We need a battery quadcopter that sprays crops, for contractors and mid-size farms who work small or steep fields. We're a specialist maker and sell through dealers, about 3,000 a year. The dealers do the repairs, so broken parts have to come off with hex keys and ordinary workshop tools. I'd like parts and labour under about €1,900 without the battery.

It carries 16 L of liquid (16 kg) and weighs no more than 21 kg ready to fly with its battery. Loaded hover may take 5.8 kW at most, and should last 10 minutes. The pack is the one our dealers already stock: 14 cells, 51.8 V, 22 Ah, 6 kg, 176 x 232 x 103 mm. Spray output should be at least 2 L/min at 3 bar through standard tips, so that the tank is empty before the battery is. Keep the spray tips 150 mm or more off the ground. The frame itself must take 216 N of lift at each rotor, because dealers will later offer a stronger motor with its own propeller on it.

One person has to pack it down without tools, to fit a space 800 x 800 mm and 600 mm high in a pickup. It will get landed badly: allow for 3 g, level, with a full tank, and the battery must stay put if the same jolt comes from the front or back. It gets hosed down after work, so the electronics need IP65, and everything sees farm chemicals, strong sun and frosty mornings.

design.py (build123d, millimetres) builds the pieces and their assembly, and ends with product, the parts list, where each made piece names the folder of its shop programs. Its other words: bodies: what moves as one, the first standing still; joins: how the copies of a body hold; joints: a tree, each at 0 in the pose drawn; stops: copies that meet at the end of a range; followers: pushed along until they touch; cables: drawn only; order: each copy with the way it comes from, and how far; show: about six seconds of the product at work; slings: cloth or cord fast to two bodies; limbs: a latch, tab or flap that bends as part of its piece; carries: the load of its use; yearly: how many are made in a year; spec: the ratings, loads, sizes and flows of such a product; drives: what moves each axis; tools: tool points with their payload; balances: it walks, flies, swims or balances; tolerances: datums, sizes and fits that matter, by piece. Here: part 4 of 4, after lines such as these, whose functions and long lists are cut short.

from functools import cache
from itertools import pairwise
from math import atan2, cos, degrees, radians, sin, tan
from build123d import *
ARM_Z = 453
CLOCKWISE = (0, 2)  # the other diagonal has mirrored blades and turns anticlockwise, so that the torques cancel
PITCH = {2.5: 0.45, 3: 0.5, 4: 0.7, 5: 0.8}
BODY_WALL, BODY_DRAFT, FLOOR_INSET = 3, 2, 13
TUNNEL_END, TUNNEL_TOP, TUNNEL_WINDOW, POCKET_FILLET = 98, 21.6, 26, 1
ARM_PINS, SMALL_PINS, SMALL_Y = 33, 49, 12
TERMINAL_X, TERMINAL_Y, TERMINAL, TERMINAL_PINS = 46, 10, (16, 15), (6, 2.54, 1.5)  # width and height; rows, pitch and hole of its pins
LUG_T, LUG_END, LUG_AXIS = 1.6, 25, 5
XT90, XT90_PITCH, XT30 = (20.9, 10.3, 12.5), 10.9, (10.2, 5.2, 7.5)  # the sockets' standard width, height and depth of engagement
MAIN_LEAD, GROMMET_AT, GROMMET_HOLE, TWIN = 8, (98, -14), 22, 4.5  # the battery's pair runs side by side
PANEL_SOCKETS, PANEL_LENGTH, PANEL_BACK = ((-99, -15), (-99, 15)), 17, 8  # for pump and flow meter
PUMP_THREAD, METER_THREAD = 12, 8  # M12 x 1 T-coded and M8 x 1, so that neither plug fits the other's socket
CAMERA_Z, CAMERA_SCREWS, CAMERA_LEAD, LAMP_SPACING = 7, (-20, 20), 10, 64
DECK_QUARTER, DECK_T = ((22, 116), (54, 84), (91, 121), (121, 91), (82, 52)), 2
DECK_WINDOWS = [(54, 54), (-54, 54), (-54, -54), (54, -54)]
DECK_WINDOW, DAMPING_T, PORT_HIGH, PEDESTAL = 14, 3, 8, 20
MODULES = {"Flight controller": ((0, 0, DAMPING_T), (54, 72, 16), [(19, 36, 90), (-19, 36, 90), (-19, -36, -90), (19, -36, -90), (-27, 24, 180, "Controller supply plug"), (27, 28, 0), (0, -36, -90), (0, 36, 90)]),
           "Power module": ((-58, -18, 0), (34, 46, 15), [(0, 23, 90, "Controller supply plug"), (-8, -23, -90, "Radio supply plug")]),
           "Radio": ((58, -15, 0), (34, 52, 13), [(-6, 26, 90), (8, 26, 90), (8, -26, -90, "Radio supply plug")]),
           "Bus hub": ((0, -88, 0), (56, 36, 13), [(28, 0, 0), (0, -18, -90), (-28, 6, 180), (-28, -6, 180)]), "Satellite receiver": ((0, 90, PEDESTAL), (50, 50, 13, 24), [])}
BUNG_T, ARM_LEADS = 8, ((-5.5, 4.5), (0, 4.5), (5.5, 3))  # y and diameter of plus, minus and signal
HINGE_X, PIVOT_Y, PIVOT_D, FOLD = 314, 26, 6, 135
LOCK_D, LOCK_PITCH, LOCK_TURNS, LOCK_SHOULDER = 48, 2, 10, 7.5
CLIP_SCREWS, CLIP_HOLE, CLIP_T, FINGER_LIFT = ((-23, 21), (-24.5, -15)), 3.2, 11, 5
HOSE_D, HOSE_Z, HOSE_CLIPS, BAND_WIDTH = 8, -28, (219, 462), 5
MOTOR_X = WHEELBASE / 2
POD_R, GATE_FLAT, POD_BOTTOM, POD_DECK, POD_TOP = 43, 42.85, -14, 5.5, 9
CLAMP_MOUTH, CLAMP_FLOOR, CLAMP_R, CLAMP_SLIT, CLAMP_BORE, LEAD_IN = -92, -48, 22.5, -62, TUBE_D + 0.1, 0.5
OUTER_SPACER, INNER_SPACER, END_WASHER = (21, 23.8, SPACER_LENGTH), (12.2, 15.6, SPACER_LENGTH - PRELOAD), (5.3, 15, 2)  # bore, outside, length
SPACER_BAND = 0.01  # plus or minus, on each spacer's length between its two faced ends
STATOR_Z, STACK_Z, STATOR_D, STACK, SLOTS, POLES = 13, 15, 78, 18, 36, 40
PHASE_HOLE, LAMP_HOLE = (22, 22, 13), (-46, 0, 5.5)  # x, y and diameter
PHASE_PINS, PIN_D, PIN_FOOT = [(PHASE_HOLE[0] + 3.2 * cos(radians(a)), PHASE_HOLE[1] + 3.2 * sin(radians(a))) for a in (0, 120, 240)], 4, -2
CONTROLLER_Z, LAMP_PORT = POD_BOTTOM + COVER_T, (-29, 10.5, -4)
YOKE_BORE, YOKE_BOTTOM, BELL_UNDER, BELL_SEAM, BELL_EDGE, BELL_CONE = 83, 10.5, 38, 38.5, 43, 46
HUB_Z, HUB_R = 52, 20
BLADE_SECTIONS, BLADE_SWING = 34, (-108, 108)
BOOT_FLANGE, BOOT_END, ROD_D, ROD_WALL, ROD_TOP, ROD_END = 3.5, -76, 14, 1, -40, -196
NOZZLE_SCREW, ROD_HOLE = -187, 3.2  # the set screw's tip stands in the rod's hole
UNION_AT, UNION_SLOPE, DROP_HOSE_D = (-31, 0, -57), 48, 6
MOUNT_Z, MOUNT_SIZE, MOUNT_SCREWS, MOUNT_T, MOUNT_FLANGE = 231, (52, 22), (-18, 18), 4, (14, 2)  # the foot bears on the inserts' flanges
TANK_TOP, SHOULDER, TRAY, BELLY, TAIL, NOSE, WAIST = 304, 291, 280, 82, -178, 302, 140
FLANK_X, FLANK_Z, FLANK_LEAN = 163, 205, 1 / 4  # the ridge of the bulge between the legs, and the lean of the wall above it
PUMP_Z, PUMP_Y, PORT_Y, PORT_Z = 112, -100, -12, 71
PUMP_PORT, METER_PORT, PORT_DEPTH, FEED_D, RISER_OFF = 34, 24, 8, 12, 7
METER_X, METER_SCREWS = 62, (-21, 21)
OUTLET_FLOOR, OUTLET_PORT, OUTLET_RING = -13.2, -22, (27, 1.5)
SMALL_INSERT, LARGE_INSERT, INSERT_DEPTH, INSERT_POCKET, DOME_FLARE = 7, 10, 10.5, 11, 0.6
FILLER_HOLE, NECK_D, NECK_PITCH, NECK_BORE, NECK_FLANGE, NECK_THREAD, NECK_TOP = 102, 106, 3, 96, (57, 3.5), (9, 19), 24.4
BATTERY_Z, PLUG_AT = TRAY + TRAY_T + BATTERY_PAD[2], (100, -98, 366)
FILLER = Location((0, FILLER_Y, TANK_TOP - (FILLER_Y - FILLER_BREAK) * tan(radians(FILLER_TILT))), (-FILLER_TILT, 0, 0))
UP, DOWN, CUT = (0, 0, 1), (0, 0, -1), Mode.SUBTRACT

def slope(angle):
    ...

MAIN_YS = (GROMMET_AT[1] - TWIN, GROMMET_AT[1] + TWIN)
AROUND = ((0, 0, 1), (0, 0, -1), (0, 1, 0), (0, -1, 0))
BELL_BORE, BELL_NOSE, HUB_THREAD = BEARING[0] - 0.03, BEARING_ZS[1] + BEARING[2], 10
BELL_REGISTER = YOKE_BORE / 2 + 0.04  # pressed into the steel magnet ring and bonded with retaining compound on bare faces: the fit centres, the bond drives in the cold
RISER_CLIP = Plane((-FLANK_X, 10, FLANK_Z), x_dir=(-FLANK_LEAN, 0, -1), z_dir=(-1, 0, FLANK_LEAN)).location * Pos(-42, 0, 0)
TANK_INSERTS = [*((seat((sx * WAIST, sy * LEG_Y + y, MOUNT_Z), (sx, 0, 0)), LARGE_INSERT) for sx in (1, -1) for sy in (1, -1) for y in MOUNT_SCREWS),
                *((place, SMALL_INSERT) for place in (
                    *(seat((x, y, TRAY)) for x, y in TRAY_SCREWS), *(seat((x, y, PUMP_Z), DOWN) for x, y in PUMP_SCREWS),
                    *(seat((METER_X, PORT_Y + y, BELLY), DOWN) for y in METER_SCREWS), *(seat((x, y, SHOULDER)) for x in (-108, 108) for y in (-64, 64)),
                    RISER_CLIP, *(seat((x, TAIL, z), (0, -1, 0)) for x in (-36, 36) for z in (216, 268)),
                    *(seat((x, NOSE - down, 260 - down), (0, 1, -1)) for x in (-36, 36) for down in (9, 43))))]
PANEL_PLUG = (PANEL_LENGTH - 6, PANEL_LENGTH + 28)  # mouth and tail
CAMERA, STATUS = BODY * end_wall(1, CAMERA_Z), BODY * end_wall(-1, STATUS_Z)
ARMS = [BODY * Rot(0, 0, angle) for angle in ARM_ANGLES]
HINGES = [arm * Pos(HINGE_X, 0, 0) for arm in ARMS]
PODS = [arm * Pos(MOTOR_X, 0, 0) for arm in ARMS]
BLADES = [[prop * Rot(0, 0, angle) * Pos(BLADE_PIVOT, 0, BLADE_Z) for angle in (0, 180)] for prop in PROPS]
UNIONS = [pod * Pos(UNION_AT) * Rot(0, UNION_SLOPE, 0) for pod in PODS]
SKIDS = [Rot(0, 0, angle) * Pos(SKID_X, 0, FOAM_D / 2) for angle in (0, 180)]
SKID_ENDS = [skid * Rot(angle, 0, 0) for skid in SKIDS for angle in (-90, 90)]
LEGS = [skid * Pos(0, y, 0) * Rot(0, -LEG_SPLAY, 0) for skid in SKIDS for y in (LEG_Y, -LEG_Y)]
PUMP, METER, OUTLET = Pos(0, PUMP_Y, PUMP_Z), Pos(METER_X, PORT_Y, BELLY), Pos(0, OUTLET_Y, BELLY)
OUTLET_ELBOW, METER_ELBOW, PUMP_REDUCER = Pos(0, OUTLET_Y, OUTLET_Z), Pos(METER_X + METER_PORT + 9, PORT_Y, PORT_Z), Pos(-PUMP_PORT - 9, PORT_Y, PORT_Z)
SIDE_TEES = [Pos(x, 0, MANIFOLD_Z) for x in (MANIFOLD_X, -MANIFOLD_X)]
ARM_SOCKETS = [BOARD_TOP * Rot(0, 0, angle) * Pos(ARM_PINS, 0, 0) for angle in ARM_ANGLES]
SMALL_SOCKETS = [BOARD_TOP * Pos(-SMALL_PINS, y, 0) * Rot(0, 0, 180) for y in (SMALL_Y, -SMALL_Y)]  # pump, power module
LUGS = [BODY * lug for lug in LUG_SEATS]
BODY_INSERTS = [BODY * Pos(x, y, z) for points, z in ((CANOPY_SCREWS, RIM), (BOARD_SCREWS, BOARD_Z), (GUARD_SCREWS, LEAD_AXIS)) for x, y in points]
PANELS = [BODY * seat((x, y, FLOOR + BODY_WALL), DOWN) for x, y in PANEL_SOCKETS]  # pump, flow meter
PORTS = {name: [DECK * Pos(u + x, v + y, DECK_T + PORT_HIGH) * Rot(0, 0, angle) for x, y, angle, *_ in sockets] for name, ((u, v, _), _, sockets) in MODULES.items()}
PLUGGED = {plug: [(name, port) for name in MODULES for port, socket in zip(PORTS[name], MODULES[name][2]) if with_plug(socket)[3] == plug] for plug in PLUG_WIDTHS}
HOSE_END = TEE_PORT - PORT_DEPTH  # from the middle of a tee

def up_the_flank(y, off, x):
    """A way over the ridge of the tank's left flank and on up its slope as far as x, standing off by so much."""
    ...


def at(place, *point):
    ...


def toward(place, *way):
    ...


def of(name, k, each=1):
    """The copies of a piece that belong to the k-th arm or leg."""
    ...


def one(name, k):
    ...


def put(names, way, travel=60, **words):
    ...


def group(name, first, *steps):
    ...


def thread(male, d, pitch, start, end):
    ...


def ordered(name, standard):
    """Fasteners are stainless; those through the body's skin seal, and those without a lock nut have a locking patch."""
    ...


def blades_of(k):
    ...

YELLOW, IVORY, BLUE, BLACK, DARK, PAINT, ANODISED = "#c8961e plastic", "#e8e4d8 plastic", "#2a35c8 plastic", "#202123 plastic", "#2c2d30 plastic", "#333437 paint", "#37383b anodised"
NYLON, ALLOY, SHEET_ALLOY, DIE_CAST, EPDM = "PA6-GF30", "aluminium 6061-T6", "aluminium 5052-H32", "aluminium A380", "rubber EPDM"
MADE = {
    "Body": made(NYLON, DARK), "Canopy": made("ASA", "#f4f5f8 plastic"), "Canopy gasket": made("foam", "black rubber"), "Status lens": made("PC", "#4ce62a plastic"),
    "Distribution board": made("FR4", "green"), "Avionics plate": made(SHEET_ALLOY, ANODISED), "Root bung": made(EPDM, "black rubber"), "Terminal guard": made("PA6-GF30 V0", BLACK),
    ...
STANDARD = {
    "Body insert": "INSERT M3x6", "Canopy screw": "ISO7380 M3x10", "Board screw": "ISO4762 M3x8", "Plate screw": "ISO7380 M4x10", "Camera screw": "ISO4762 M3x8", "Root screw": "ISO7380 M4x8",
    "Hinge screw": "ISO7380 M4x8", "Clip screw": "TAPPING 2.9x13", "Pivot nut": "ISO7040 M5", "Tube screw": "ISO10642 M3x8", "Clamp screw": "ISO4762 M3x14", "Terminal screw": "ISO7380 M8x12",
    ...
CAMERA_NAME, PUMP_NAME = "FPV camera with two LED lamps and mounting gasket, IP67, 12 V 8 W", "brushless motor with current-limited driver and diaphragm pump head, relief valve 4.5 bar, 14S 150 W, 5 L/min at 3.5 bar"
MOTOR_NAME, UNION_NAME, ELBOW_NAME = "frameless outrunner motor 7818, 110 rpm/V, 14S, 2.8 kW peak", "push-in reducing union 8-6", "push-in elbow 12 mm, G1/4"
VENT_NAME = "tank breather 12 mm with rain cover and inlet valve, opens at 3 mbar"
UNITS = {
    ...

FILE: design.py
    "Nozzle body": ("nozzle body with anti-drip diaphragm check and strainer, 6 mm push-in inlet", "acetal (POM)", DARK, 28), "Nozzle tip": ("flat fan tip 110-015 in bayonet cap", "acetal (POM)", "#1aa51f plastic", 7),
    "Hose union": (UNION_NAME, "acetal (POM)", BLACK, 5), "Union collet": (UNION_NAME, "acetal (POM)", BLUE, 0.3), "Cable tie": ("cable tie 4 x 100", "PA6", BLACK, 0.5),
    "Mount insert": ("knurled and barbed heat-set insert M5 with flange, closed end", "stainless steel 304", "stainless steel", 7), "Tank insert": ("knurled and barbed heat-set insert M4, closed end", "stainless steel 304", "stainless steel", 2.2),
    "Cap vent": (VENT_NAME, EPDM, "black rubber", 2), "Vent flap": (VENT_NAME, "rubber FKM", "black rubber", 0.1), "Outlet boss": ("spin-weld tank boss M36 x 2", "HDPE", "#ececec plastic", 10),
    "Strainer": ("suction strainer, 50 mesh", "stainless steel 304", "stainless steel", 6), "Outlet cap": ("outlet cap M36 x 2 with G1/4 port", "PP", BLACK, 9),
    "Outlet elbow": (ELBOW_NAME, "acetal (POM)", BLACK, 14), "Outlet collet": (ELBOW_NAME, "acetal (POM)", BLUE, 0.5), "Meter elbow": ("push-in stem elbow 12 mm", "acetal (POM)", BLACK, 9),
    "Pump reducer": ("push-in stem reducer 12-8", "acetal (POM)", BLACK, 5), "Right tee": ("push-in tee 8 mm", "acetal (POM)", BLACK, 9),
    "Left tee": ("push-in side-outlet tee 8 mm", "acetal (POM)", BLACK, 12),
    "Flow meter": ("turbine flow meter 0.3 to 6 L/min, 5 V", "acetal (POM)", BLACK, 45), "Pump": (PUMP_NAME, "PA6-GF30", BLACK, 300), "Pump rotor": (PUMP_NAME, "steel", "steel", 90),
    "Battery": ("lithium polymer battery 14S 51.8 V 22 Ah 25C with protection and thermistor", "ABS", "#1b1b1d plastic", 6000),
    "Battery strap": ("hook-and-loop strap 38 x 700", "fabric", "black fabric", 33), "Battery plug": ("latching anti-spark battery plug, two poles, 300 A", "PA6", YELLOW, 45),
}
UNIT_THREADS = {
    "Battery terminal": [thread(False, 8, 1.25, (0, 0, TERMINAL[1]), (0, 0, 2))],
    **{name: [thread(True, d, 1, (0, 0, 0), (0, 0, PANEL_LENGTH))] for name, d in (("Panel socket", PUMP_THREAD), ("Meter socket", METER_THREAD))},
    **{name: [thread(False, d, 1, (0, 0, PANEL_PLUG[0]), (0, 0, PANEL_LENGTH))] for name, d in (("Panel plug", PUMP_THREAD), ("Meter plug", METER_THREAD))},
    "Camera": [thread(False, 3, PITCH[3], (x, 0, 0), (x, 0, 8)) for x in CAMERA_SCREWS],
    "Mount insert": [thread(False, 5, PITCH[5], (0, 0, MOUNT_FLANGE[1]), (0, 0, 1 - INSERT_DEPTH))], "Tank insert": [thread(False, 4, PITCH[4], (0, 0, 0), (0, 0, 1 - INSERT_DEPTH))],
    "Outlet boss": [thread(True, 36, 2, (0, 0, -3), (0, 0, -12))], "Outlet cap": [thread(False, 36, 2, (0, 0, -3.5), (0, 0, OUTLET_FLOOR)), thread(False, 13.16, 1.337, (0, 0, OUTLET_FLOOR), (0, 0, OUTLET_PORT))],
    "Outlet elbow": [thread(True, 13.16, 1.337, (0, 0, 9), (0, 0, 17.5))], "Nozzle body": [thread(False, 3, PITCH[3], (-ROD_D / 2 - 6, 0, NOZZLE_SCREW), (-ROD_D / 2, 0, NOZZLE_SCREW))],
}
pieces = {name: {"folder": name.lower().replace(" ", "_"), **words} for name, words in MADE.items()}
pieces |= {name: {"bought": ordered(name, standard)} for name, standard in STANDARD.items()}
pieces |= {name: dict(zip(("bought", "material", "finish", "grams"), words)) | ({"threads": UNIT_THREADS[name]} if name in UNIT_THREADS else {}) for name, words in UNITS.items()}
for name, d in {"Suction hose": FEED_D, "Riser": HOSE_D, "Cross hose": HOSE_D, "Drop hose": DROP_HOSE_D}.items():
    pieces[name] |= {"tube": d, "flexible": True}
pieces["Battery strap"]["flexible"] = True

grommets, body_inserts = ["Battery grommet-1", "Body vent-1"], of("Body insert", 0, len(BODY_INSERTS))
tank_inserts = of("Mount insert", 0, 8) + of("Tank insert", 0, len(TANK_INSERTS) - 8)
seats = {"Flight controller": "Damping pad-1", "Satellite receiver": "Compass pedestal-1"}
deck_plugs = [(f"{plug}-{k + 1}", f"{name}-1", port) for plug, ports in PLUGGED.items() for k, (name, port) in enumerate(ports)]
bodies, joints, stops, limbs, followers, drives = {"frame": ["Body-1"]}, [], [], [], [], []
joins = [["Canopy gasket-1", "Body-1", "glue"], ["Status lens-1", "Body-1", "glue"], ["Status lamp-1", "Body-1", "glue"],
         *([name, "Body-1", "press"] for name in body_inserts + grommets),
         *([name, "Avionics plate-1", "press"] for name in of("Plate grommet", 0, 4)),
         *([name, "Avionics plate-1", "glue"] for name in seats.values()), *([f"{name}-1", seats.get(name, "Avionics plate-1"), "glue"] for name in MODULES),
         *([name, "Distribution board-1", "solder"] for name in of("Arm socket", 0, 4) + of("Small socket", 0, 2) + of("Battery terminal", 0, 2)),
         *([one(f"{size} plug", k), one(f"{size} socket", k), "press"] for size, count in (("Arm", 4), ("Small", 2)) for k in range(count)),
         *([plug, unit, "press"] for plug, unit, _ in deck_plugs),
         *([hose, fitting, "press"] for hose, ends in (("Suction hose-1", ("Outlet elbow-1", "Meter elbow-1")), ("Pump nipple-1", ("Pump-1", "Flow meter-1")),
                                                      ("Riser-1", ("Pump reducer-1", "Left tee-1")), ("Cross hose-1", ("Left tee-1", "Right tee-1"))) for fitting in ends),
         *([name, "Tank-1", "press"] for name in tank_inserts),
         ["Filler neck-1", "Tank-1", "weld"], ["Outlet boss-1", "Tank-1", "weld"], ["Cap vent-1", "Filler cap-1", "press"], ["Cap seal-1", "Filler cap-1", "press"],
         ["Meter elbow-1", "Flow meter-1", "press"], ["Pump reducer-1", "Pump-1", "press"], ["Battery plug-1", "Battery-1", "press"],
         *(join for name in of("Floor clip", 0, 2) for join in ([name, "Body-1", "glue"], ["Cross hose-1", name, "clamp"])),
         ["Riser-1", "Hose saddle-1", "clamp"], *([name, "Battery plate-1", "glue"] for name in of("Battery pad", 0, 2) + of("Battery buffer", 0, 2)),
         ["Battery strap-1", "Battery-1", "tie"], ["Cable tie-1", "Leg-1", "tie"], ["Cable tie-2", "Leg-4", "tie"]]
order = [{"put": ["Body-1"]}, put(body_inserts, UP), put(grommets, DOWN, 20), put(["Panel socket-1", "Meter socket-1"], UP, 70), put(["Panel nut-1", "Meter nut-1"], DOWN, 30),
         put(["Camera-1", "Camera lens-1", "Headlamp-1", "Headlamp-2"], toward(CAMERA, *UP)), put(of("Camera screw", 0, 2), toward(CAMERA, *DOWN), 20),
         put("Status lens-1", toward(STATUS, *UP), 20), put("Status lamp-1", toward(STATUS, *DOWN), 20),
         group("board", "Distribution board-1", put(of("Arm socket", 0, 4) + of("Small socket", 0, 2) + of("Battery terminal", 0, 2), UP, 20)),
         put("@board", UP, 80), put(of("Board screw", 0, 4), UP, 70), put(of("Ring lug", 0, 2), UP, 70),
         put("Terminal guard-1", UP, 70), put(of("Guard screw", 0, 2), UP, 70), put(of("Terminal screw", 0, 2), UP, 70), put(of("Small plug", 0, 2), (-1, 0, 0), 12)]
blade_steps = []

for k, (arm, hinge, pod) in enumerate(zip(ARMS, HINGES, PODS)):
    n, out, back = k + 1, toward(arm, 1, 0, 0), toward(arm, -1, 0, 0)
    base, tube, bell, sleeve, barrel, socket, root = (one(name, k) for name in ("Motor base", "Arm tube", "Bell", "Lock sleeve", "Hinge barrel", "Hinge base", "Arm root"))
    outers, inners, plates, washers = of("Bearing outer ring", k, 2), of("Bearing inner ring", k, 2), of("Hub plate", k, 2), of("Blade washer", k, 4)
    bodies[f"arm {n}"] = [*(one(name, k) for name in ("Hinge barrel", "Drag ring", "Arm tube", "Tube liner", "Tube clip", "Motor base", "Bearing spacer", "Bearing cover", "Stator", "Phase socket", "Speed controller", "Pod cover",
                                                       "Pod lamp", "Lamp plug", "Rod boot", "Drop rod", "Nozzle body", "Nozzle screw", "Nozzle tip", "Drop hose", "Hose union")),
                          *outers, *of("Clamp screw", k, 4), *of("Tube screw", k, 4),
                          *(name for piece in ("Pivot bush", "Locating screw", "Boot washer", "Boot screw", "Union collet") for name in of(piece, k, 2)),
                          *(name for piece in ("Bearing cover screw", "Stator screw", "Pod cover screw") for name in of(piece, k, 3))]
    bodies[f"sleeve {n}"] = [sleeve]
    bodies[f"rotor {n}"] = [*(one(name, k) for name in ("Bell", "Magnet ring", "Rotor shaft", "Shaft spacer", "Shaft washer", "Shaft screw", "Hub spacer")), *inners, *plates, *washers,
                            *of("Hub screw", k, 4), *of("Blade bush", k, 2), *of("Blade wave washer", k, 2), *of("Blade bolt", k, 2), *of("Blade nut", k, 2)]
    # Open, the sleeve presses the barrel on the base and holds the arm; folded, the next hinge's finger does
    joints += [{"name": f"fold {n}", "type": "hinge", "on": "frame", "moves": f"arm {n}", "at": at(hinge, 0, PIVOT_Y, 0), "axis": list(UP), "range": [0, FOLD],
                "after": {f"lock {n}": 360 * LOCK_TURNS}, "holds_by": [barrel, socket]},
               # The sleeve's thread runs on the hinge base, which is the frame's; unscrewed, it rides on the barrel and folds with the arm, so its joint is on the arm
               {"name": f"lock {n}", "type": "screw", "on": f"arm {n}", "moves": f"sleeve {n}", "at": at(hinge, 0, 0, 0), "axis": out, "pitch": LOCK_PITCH,
                "range": [0, 360 * LOCK_TURNS], "comes_out": True},
               {"name": f"rotor {n}", "type": "hinge", "on": f"arm {n}", "moves": f"rotor {n}", "at": at(pod, 0, 0, HUB_Z), "axis": list(DOWN if k in CLOCKWISE else UP)}]
    stops += [{"joint": f"fold {n}", "at": 0, "between": [barrel, socket]}, {"joint": f"fold {n}", "at": FOLD, "between": [base, one("Arm clip", k + 1)]},
              {"joint": f"lock {n}", "at": 0, "between": [sleeve, barrel]}]
    limbs.append({"name": f"finger {n}", "of": one("Arm clip", k), "box": [[-9, -62, -33], [6, -24, -20]], "at": at(hinge, 0, -26.8, -20), "axis": out, "range": [0, FINGER_LIFT]})
    followers.append({"joint": f"finger {n}", "between": [one("Arm clip", k), one("Pod cover", k - 1)], "toward": -1})
    drives.append({"joint": f"rotor {n}", "by": [one("Stator", k), one("Magnet ring", k)], "rated": 3.9, "peak": 6, "speed": 4400 * 6})  # 91 N at 3.3 N m, 144 N at 5.2 N m and full speed
    for letter, name, place, washer in zip("ab", blades_of(k), BLADES[k], washers[::2]):
        bodies[f"blade {n}{letter}"] = [name]
        joints.append({"name": f"blade {n}{letter}", "type": "hinge", "on": f"rotor {n}", "moves": f"blade {n}{letter}", "at": at(place, 0, 0, 0),
                       "axis": list(UP if k in CLOCKWISE else DOWN), "range": list(BLADE_SWING), "holds_by": [washer, name]})
        stops += [{"joint": f"blade {n}{letter}", "at": end, "between": [name, one("Hub spacer", k)]} for end in BLADE_SWING]
    joins += [[one("Root collar", k), root, "press"], [one("Root collar", k), "Body-1", "press"], [one("Root clip", k), root, "press"], [one("Tube clip", k), tube, "press"], [one("Hinge plug", k), socket, "press"],
              [root, socket, "glue"], *([half, root, "press"] for half in of("Root bung", k, 2)), [one("Hinge grommet", k), socket, "press"], *([bush, barrel, "press"] for bush in of("Pivot bush", k, 2)),
              [one("Tube liner", k), tube, "glue"], [tube, barrel, "glue"], [tube, base, "clamp"], [one("Phase socket", k), base, "press"],
              *([one(name, k), one("Speed controller", k), "press"] for name in ("Phase socket", "Lamp plug")), *([ring, base, "press"] for ring in outers), *([ring, one("Rotor shaft", k), "press"] for ring in inners),
              [one("Rotor shaft", k), bell, "press"], *([one("Magnet ring", k), bell, how] for how in ("press", "glue")),
              [one("Speed controller", k), one("Pod cover", k), "glue"], [one("Pod lamp", k), base, "glue"],
              [one("Drop rod", k), one("Rod boot", k), "press"], [one("Nozzle body", k), one("Drop rod", k), "press"], [one("Nozzle tip", k), one("Nozzle body", k), "press"],
              [one("Drop hose", k), one("Nozzle body", k), "press"], [one("Drop hose", k), one("Hose union", k), "press"]]
    hinge_screws = of("Hinge screw", k, 8)
    order += [
        # The shaft goes into the upper bearing while a tube still reaches its inner ring; the lower bearing then goes on under a flat drift, by both rings
        group(f"motor {n}", base, put([outers[1], inners[1]], DOWN, 70), put(one("Phase socket", k), UP, 40), put(one("Stator", k), UP, 40), put(of("Stator screw", k, 3), UP, 40),
              group(f"bell {n}", bell, put(one("Rotor shaft", k), UP, 70), put(one("Magnet ring", k), DOWN)), put(f"@bell {n}", UP, 60),
              put([one("Shaft spacer", k), one("Bearing spacer", k)], DOWN), put([outers[0], inners[0]], DOWN, 40),
              *(put(one(name, k), DOWN, 40) for name in ("Shaft washer", "Shaft screw", "Bearing cover")), put(of("Bearing cover screw", k, 3), DOWN, 40), put(one("Pod lamp", k), DOWN, 30),
              group(f"cover {n}", one("Pod cover", k), put(one("Speed controller", k), UP, 20), put(one("Lamp plug", k), back, 15)),
              put(f"@cover {n}", DOWN, 30), put(of("Pod cover screw", k, 3), DOWN, 20)),
        group(f"arm {n}", root, group(f"hinge {n}", socket, put(one("Arm clip", k), out, 40), put(of("Clip screw", k, 2), back, 20)), put(f"@hinge {n}", out, 80),
              *(put(hinge_screws[2 * i:2 * i + 2], toward(arm, *way), 20) for i, way in enumerate(AROUND)),
              put(one("Hinge plug", k), UP, 10), put(one("Root clip", k), back, 130), put(one("Root collar", k), back, 80),
              put(one("Hinge grommet", k), out, 40),
              group(f"tube {n}", barrel, {"put": [one("Drag ring", k)], "in_place": "opened"}, *(put(bush, way, 20) for bush, way in zip(of("Pivot bush", k, 2), (UP, DOWN))),
                    group(f"lined tube {n}", tube, put(one("Tube liner", k), back, 40)), put(f"@lined tube {n}", out),
                    *(put(screw, toward(arm, *way), 20) for screw, way in zip(of("Tube screw", k, 4), AROUND))),
              put(f"@tube {n}", out, 40),
              put(one("Pivot pin", k), UP, 70), put(one("Pivot nut", k), DOWN, 20), put(sleeve, out, 330), put(one("Tube clip", k), out, 190),
              put(f"@motor {n}", out), put(of("Locating screw", k, 2), UP, 20), put(of("Clamp screw", k, 4), UP, 30), *(put(half, back, 70) for half in of("Root bung", k, 2))),
        put(f"@arm {n}", out, 80), put(of("Root screw", k, 2), DOWN, 30), put(one("Arm plug", k), out, 15)]
    blade_steps += [
        group(f"rod {n}", one("Drop rod", k), put(one("Nozzle body", k), DOWN, 30), put(one("Nozzle screw", k), back, 10), put(one("Nozzle tip", k), DOWN, 30)),
        put(one("Rod boot", k), DOWN, 20), *(put(of(name, k, 2), DOWN, 60) for name in ("Boot washer", "Boot screw")), put(f"@rod {n}", DOWN, 50),
        {"put": [one("Drop hose", k)], "in_place": "threaded"}, put([one("Hose union", k), *of("Union collet", k, 2)], toward(UNIONS[k], -1, 0, 0), 12),
        group(f"propeller {n}", plates[0], put(one("Hub spacer", k), UP, 20), put(of("Blade bush", k, 2), UP, 20), put(of("Blade wave washer", k, 2), UP, 30),
              put(washers[::2], UP, 30), put(blades_of(k), UP, 30), put(washers[1::2], UP, 20), put(plates[1], UP, 20), put(of("Blade bolt", k, 2), UP, 40), put(of("Blade nut", k, 2), DOWN, 20)),
        put(f"@propeller {n}", UP, 30), put(of("Hub screw", k, 4), UP, 40)]

for k, leg in enumerate(LEGS):
    name = one("Leg", k)
    joins += [[name, one("Leg bracket", k), "clamp"], [name, one("Tank clamp", k), "clamp"], [one("Clamp pin", k), one("Tank clamp", k), "press"],
              [one("Skid sleeve", k), f"Skid-{k // 2 + 1}", "press"]]
    order += [put(one("Leg bracket", k), DOWN, 30), put(of("Bracket screw", k, 3), DOWN, 30),
              group(f"leg {k + 1}", name, put(one("Tank clamp", k), toward(leg, *UP), 260), put(one("Clamp pin", k), toward(leg, 0, -1, 0), 30),
                    put(of("Collar screw", k + 4, 2), toward(leg, 0, -1, 0), 20)),
              put(f"@leg {k + 1}", toward(leg, *DOWN), 70), put(of("Collar screw", k, 2), toward(leg, 0, -1, 0), 20)]

filler, insert_ways = toward(FILLER, *UP), {}
for name, (place, _) in zip(tank_inserts, TANK_INSERTS):
    insert_ways.setdefault(tuple(toward(place, *UP)), []).append(name)
order += [
    group("tank", "Tank-1", *(put(names, way, 20) for way, names in insert_ways.items()), put("Filler neck-1", filler, 20), put("Outlet boss-1", DOWN, 20), put("Strainer-1", DOWN, 50),
          put("Outlet seal-1", DOWN, 20), put("Outlet cap-1", DOWN, 20), put(["Outlet elbow-1", "Outlet collet-1"], DOWN, 20),
          group("pump", "Pump reducer-1", *(put(names, (1, 0, 0), 20) for names in (["Pump-1", "Pump rotor-1"], "Pump nipple-1", "Flow meter-1", "Meter elbow-1"))),
          put("@pump", DOWN), put(of("Pump washer", 0, 6), DOWN), put(of("Pump screw", 0, 6), DOWN), {"put": ["Suction hose-1"], "in_place": "threaded"},
          put("Battery plate-1", UP, 40), put(of("Tray washer", 0, 4), UP, 30), put(of("Tray screw", 0, 4), UP, 30), put(of("Battery pad", 0, 2), UP, 30), put(of("Battery buffer", 0, 2), (0, -1, 0), 10),
          *(put(name, toward(RISER_CLIP, *UP), 20) for name in ("Hose saddle-1", "Saddle screw-1")), {"put": ["Riser-1"], "in_place": "threaded"},
          put("Left tee-1", UP, 12), put("Cross hose-1", (1, 0, 0), 12), *(put(name, (1, 0, 0), 220) for name in of("Floor clip", 0, 2)), put("Right tee-1", (1, 0, 0), 12)),
    put("@tank", DOWN, 320), put(of("Tank screw", 0, 4), (1, 0, 0), 50), put(of("Tank screw", 1, 4), (-1, 0, 0), 50), put(["Panel plug-1", "Meter plug-1"], DOWN, 20)]
for k, skid in enumerate(SKIDS):
    outward, inward = toward(LEGS[2 * k], 1, 0, 0), toward(LEGS[2 * k], -1, 0, 0)
    halves = of("Tee half", k, 4)
    order += [put(halves[1::2], inward, 20), put(f"Skid-{k + 1}", outward, 30), put(halves[::2], outward, 30), put(of("Tee screw", k, 4) + of("Tee cross screw", k, 4), outward, 40),
              put(of("Tee nut", k, 8), inward, 20), *(put(one("Skid sleeve", i), toward(SKID_ENDS[i], *UP), 170) for i in (2 * k, 2 * k + 1))]
order += [{"put": of("Cable tie", 0, 2), "in_place": "tied"}, group("deck", "Avionics plate-1", put(of("Plate grommet", 0, 4), DOWN, 10)),
          put("@deck", UP, 30), put(of("Plate screw", 0, 8), UP, 20), put(list(seats.values()), UP, 20), put([f"{name}-1" for name in MODULES], UP, 30),
          *(put(plug, toward(port, 1, 0, 0), 10) for plug, _, port in deck_plugs),
          put("Canopy gasket-1", UP, 40), put("Canopy-1", UP), put(of("Canopy screw", 0, 8), UP, 50), *blade_steps,
          group("cap", "Filler cap-1", put("Cap seal-1", toward(FILLER, *DOWN), 30)), put("@cap", filler, 30), {"put": ["Cap tether-1"], "in_place": "opened"}, put(["Cap vent-1", "Vent flap-1"], filler, 20),
          {"put": ["Battery-1"], "path": [[0, 0, 12], [0, -330, 0]]}, {"put": ["Battery strap-1"], "in_place": "wound"}, put("Battery plug-1", (0, -1, 0), 30)]

bodies["pump rotor"], bodies["filler cap"] = ["Pump rotor-1"], ["Filler cap-1", "Cap seal-1", "Cap vent-1", "Vent flap-1", "Cap tether-1"]
joints += [{"name": "pump", "type": "hinge", "on": "frame", "moves": "pump rotor", "at": at(PUMP, 0, 0, -24), "axis": [0, 1, 0]},
           {"name": "filler cap", "type": "screw", "on": "frame", "moves": "filler cap", "at": at(FILLER, 0, 0, 0), "axis": filler, "pitch": NECK_PITCH, "range": [0, 1620], "comes_out": True}]
drives.append({"joint": "pump", "by": ["Pump-1", "Pump rotor-1"], "rated": 0.2, "peak": 0.4, "speed": 3500 * 6})


def cable(d, finish, *corners, beyond=None):
    """A lead through corners, bent round each; beyond is a body and the corners that lie on it."""
    on = ["frame"] * len(corners) + ([beyond[0]] * (len(beyond) - 1) if beyond else [])
    points = [Vector(point) for point in (*corners, *(beyond[1:] if beyond else ()))]
    ways = [(b - a).normalized() for a, b in pairwise(points)]
    through = [(on[0], points[0], ways[0])]
    for body, point, (before, after) in zip(on[1:], points[1:], pairwise(ways)):
        reach = 3.3 * d * slope(before.get_angle(after) / 2)
        through += [(body, point - before * reach, before), (body, point + after * reach, after)] if reach > 1 else [(body, point, after)]
    through.append((on[-1], points[-1], ways[-1]))
    return {"d": d, "finish": finish, "through": [[body, [round(v, 2) for v in point], [round(v, 4) for v in way]] for body, point, way in through]}


def slack(arm, y):
    """The waves in which a lead lies in the tube; folding draws 60 mm of it out, and lowering the pod's cover 30."""
    waves = [(HINGE_X + 85 + 28 * k, y, 19 * (-1) ** k) for k in range(8)]
    return [at(arm, *point) for point in ((HINGE_X + 66, y, 0), *waves, (waves[-1][0] + 20, y, -3), (MOTOR_X + LAMP_PORT[0], y, -3))]


def from_the_belly(y, d, panel):
    """Under the belly and up the tank's left flank, beside the riser, to the contacts of a plug under the body."""
    tail = Vector(at(panel, 0, 0, PANEL_PLUG[1]))
    return (-112, y, LEAD_Z), (6 - FLANK_X, y, LEAD_Z), *up_the_flank(y, d / 2 + 1, -146), tail - (0, 0, 22), at(panel, 0, 0, PANEL_LENGTH)


def plug_end(name, k):
    return at(PORTS[name][k], 4, 0, 0)


def loom(*corners):
    return [(x, y, LOOM_Z) for x, y in corners]


# Supply rails
#   51.8 V, 112 A in loaded hover and 265 A for seconds: battery with its own protection, 300 A plug (the main switch), 16 mm2 pair, 350 A terminals, distribution board.
#     Each speed controller, 27 A in hover and 65 A at peak: XT90 and a 12 AWG pair through root, hinge and tube. It drives its motor through the phase socket (80 A), and its pod lamp.
#     Pump with its own driver, 3 A: 5 A fuse in a holder, XT30, 12 A M12 socket in the floor, four-core lead. Power module, 1 A: 2 A fuse in a holder, XT30, two-core lead.
#   5 V 3 A, of which 1.6 A is drawn: from the power module to the flight controller by six cores and 3 A contacts: two for plus, two for minus, two for the battery monitor.
#     The bus leads (1 A contacts) take 0.2 A on to the satellite receiver and 0.4 A to the hub, with its status lamp, the flow meter (M8 socket) and the pump's speed input (M12 socket).
#   12 V 2 A, of which 1 A is drawn: from the power module to the radio by a lead of its own, two 3 A contacts for each pole. Camera and headlamps, 0.7 A, hang on the radio.
#     The lead between radio and flight controller carries only signals.
# Each speed controller has its own signal lead from the flight controller, and finds the rotor's position from the phase currents. There are no brakes or encoders.
# The pilot stops the drives by radio; pulling the battery plug cuts them. The flight controller is set to land the craft by itself when the radio link drops.
# Plus and minus run side by side, to keep their field off the compass; the flight controller takes out the rest by the currents that the speed controllers report.
RED, INK, GREY = "red rubber", "black rubber", "grey rubber"
LOOM_Z, LEAD_Z = ARM_Z + TUNNEL_TOP + DECK_T + PORT_HIGH, BELLY - 4
cables = []
for lug, side, finish, rise in zip(LUGS, MAIN_YS, (RED, INK), (TWIN, -TWIN)):
    (x, y, z), end = Vector(PLUG_AT) + (0, -22, rise), Vector(at(lug, LUG_END, 0, LUG_AXIS))
    cables.append(cable(MAIN_LEAD, finish, (x, y + 38.5, z), (x, y - 27, z), (x + 54, y - 27, z), (x + 54, side - 25, z), (GROMMET_AT[0], side, z), (GROMMET_AT[0], side, end.Z), end))
for k, (arm, pod, socket) in enumerate(zip(ARMS, PODS, ARM_SOCKETS)):
    body, port, side = f"arm {k + 1}", PORTS["Flight controller"][k].position, SIDE_TEES[k in (1, 2)].position
    window, sy = DECK_WINDOWS[k], 1 if port.Y > 0 else -1
    for (y, d), pin, finish in zip(ARM_LEADS, (-XT90_PITCH / 2, XT90_PITCH / 2), (RED, INK)):
        cables.append(cable(d, finish, *(at(socket, 3 * XT90[2] + x, pin, XT90[1] / 2) for x in (0, 9)), at(arm, TUNNEL_END - 6, y, 0), at(arm, HINGE_X - 40, y, 0), beyond=(body, *slack(arm, y))))
    y, d = ARM_LEADS[2]
    cables.append(cable(d, GREY, plug_end("Flight controller", k), *loom((port.X, window[1]), window), (*window, ARM_Z), at(arm, TUNNEL_END - 6, y, 0), at(arm, HINGE_X - 40, y, 0),
                        beyond=(body, *slack(arm, y))))
    # a braided sleeve guards the three leads in the fold, and is stiff enough to push them back into the tube
    cables.append(cable(15, "black fabric", at(arm, HINGE_X - 70, 0, 0), at(arm, HINGE_X - 40, 0, 0), beyond=(body, at(arm, HINGE_X + 60, 0, 0))))
    cables += [cable(3.5, INK, beyond=(body, at(pod, x, y, POD_TOP), at(pod, x, y, STACK_Z - 3))) for x, y in PHASE_PINS]
    x, y, z = LAMP_PORT
    cables.append(cable(1.6, GREY, beyond=(body, *(at(pod, *point) for point in ((x - 3.5, y, z), (-70, y, z), (-70, 0, -12), (LAMP_HOLE[0], 0, -12), (LAMP_HOLE[0], 0, -CLAMP_R))))))
    cables.append(cable(HOSE_D, "clear", side + (0, sy * HOSE_END, 0), side + (0, sy * 90, 0), at(arm, 190, 0, HOSE_Z), at(arm, HOSE_CLIPS[0] + 15, 0, HOSE_Z), at(arm, HINGE_X - 45, 6, HOSE_Z - 6),
                        beyond=(body, at(arm, HINGE_X + 55, 6, HOSE_Z - 6), at(arm, HOSE_CLIPS[1] - 20, 0, HOSE_Z), at(arm, HOSE_CLIPS[1] + 25, 0, HOSE_Z), at(pod, -100, 0, HOSE_Z - 5),
                                at(UNIONS[k], -32, 0, 0), at(UNIONS[k], -6, 0, 0))))
pump_plug, module_plug = (Vector(at(socket, 3 * XT30[2], 0, XT30[1] / 2)) for socket in SMALL_SOCKETS)
pump_panel, meter_panel = (Vector(at(panel, 0, 0, -PANEL_BACK)) for panel in PANELS)

cables += [
    cable(5, INK, (-17, -45, LEAD_Z), (-70, -45, LEAD_Z), *from_the_belly(-24, 5, PANELS[0])),
    cable(3.5, GREY, (METER_X - 11, PORT_Y + 11, BELLY - 18), (32, 24, BELLY - 18), (-60, 24, BELLY - 18), *from_the_belly(24, 3.5, PANELS[1])),
    cable(3.5, INK, at(PANELS[0], 0, 0, PANEL_LENGTH), pump_panel + (0, 0, 21), pump_plug - (20, 0, 0), pump_plug),
    cable(3.5, INK, module_plug, (-88, -SMALL_Y, module_plug.Z), *loom((-88, -SMALL_Y), (-75, -SMALL_Y))),
    *(cable(3, GREY, start, *loom((start.X, start.Y), (x, plug_end("Bus hub", k)[1])), plug_end("Bus hub", k)) for start, x, k in ((meter_panel, -76, 2), (pump_panel - (0, 4, 0), -84, 3))),
    *(cable(d, finish, plug_end("Flight controller", k), *loom((plug_end(name, 0)[0], plug_end("Flight controller", k)[1])), plug_end(name, 0))
      for d, finish, k, name in ((4, RED, 4, "Power module"), (3, GREY, 5, "Radio"))),
    cable(3, RED, plug_end("Power module", 1), *loom((plug_end("Power module", 1)[0], -66)), (-20, -66, LOOM_Z + 5), (45, -66, LOOM_Z + 5), *loom((plug_end("Radio", 2)[0], -66)), plug_end("Radio", 2)),
    cable(3, GREY, plug_end("Flight controller", 6), *loom((0, -64), (45, -64), (45, plug_end("Bus hub", 0)[1])), plug_end("Bus hub", 0)),
    cable(3, GREY, plug_end("Flight controller", 7), *loom((0, 46)), (0, 59, LOOM_Z + PEDESTAL - 2), (0, 65, LOOM_Z + PEDESTAL - 2)),
    cable(3, GREY, plug_end("Bus hub", 1), *loom((0, -128)), at(STATUS, 0, 0, -22), at(STATUS, 0, 0, -BODY_WALL - 7)),
    cable(3, GREY, at(CAMERA, 0, 0, 0), at(CAMERA, 0, 0, -24), *loom((40, 120), (66, 80)), plug_end("Radio", 1))]


def all_four(joint, value):
    return {joint.format(n): value for n in range(1, 5)}


def blade_fold(angle):
    return {f"blade {k + 1}{letter}": angle * way * (1 if k in CLOCKWISE else -1) for k in range(4) for letter, way in (("a", 1), ("b", -1))}


def spacer_tolerances(bore, outside, length):
    r = (bore + outside) / 4
    return {"datums": [[r, 0, 0]], "features": [{"at": [r, 0, length], "place": SPACER_BAND}]}


product = {
    "name": "Agricultural spraying quadcopter, 16 L", "yearly": 3000, "balances": True,
    "pieces": pieces, "bodies": bodies, "joins": joins, "joints": joints, "stops": stops, "limbs": limbs, "followers": followers, "drives": drives, "cables": cables, "order": order,
    "tolerances": {"Bearing spacer": spacer_tolerances(*OUTER_SPACER), "Shaft spacer": spacer_tolerances(*INNER_SPACER),
                   "Bell": {"features": [{"at": [0, 0, (BELL_NOSE + BELL_SEAM) / 2], "d": 2 * BELL_REGISTER, "size": "h7"}]}},
    "slings": [["Cap tether-1", "frame", "filler cap"]],
    "tools": [{"on": "Tank-1", "at": [0, 40, 200], "payload_kg": 16}],
    "show": [{"light": True, "seconds": 0.3}, {"move": {**all_four("rotor {}", 1800), "pump": 1800}, "seconds": 2.7, "steady": True},
             {"move": {**blade_fold(90), **all_four("lock {}", 360 * LOCK_TURNS)}, "seconds": 1},
             {"move": all_four("fold {}", FOLD), "seconds": 1.2}, {"move": all_four("fold {}", 0), "seconds": 1.2},
             {"move": {**blade_fold(0), **all_four("lock {}", 0)}, "seconds": 0.8}],
    "carries": [{"on": ["Tank-1"], "newtons": 157}],
    "spec": {"grams": 21000, "volts": 51.8, "watts": 5800, "ip": 65, "run_hours": 0.17,
             "loads": [{"on": "Bell-1", "newtons": 216, "way": list(UP), "at": at(PODS[0], 0, 0, HUB_Z)}],  # the thrust of the frame's largest drive
             "flows": [{"of": "water", "bar": 3.5, "in": at(OUTLET_ELBOW, 0, 0, 10), "out": at(SIDE_TEES[0], 0, 9, 0), "bore": 4}]},
}
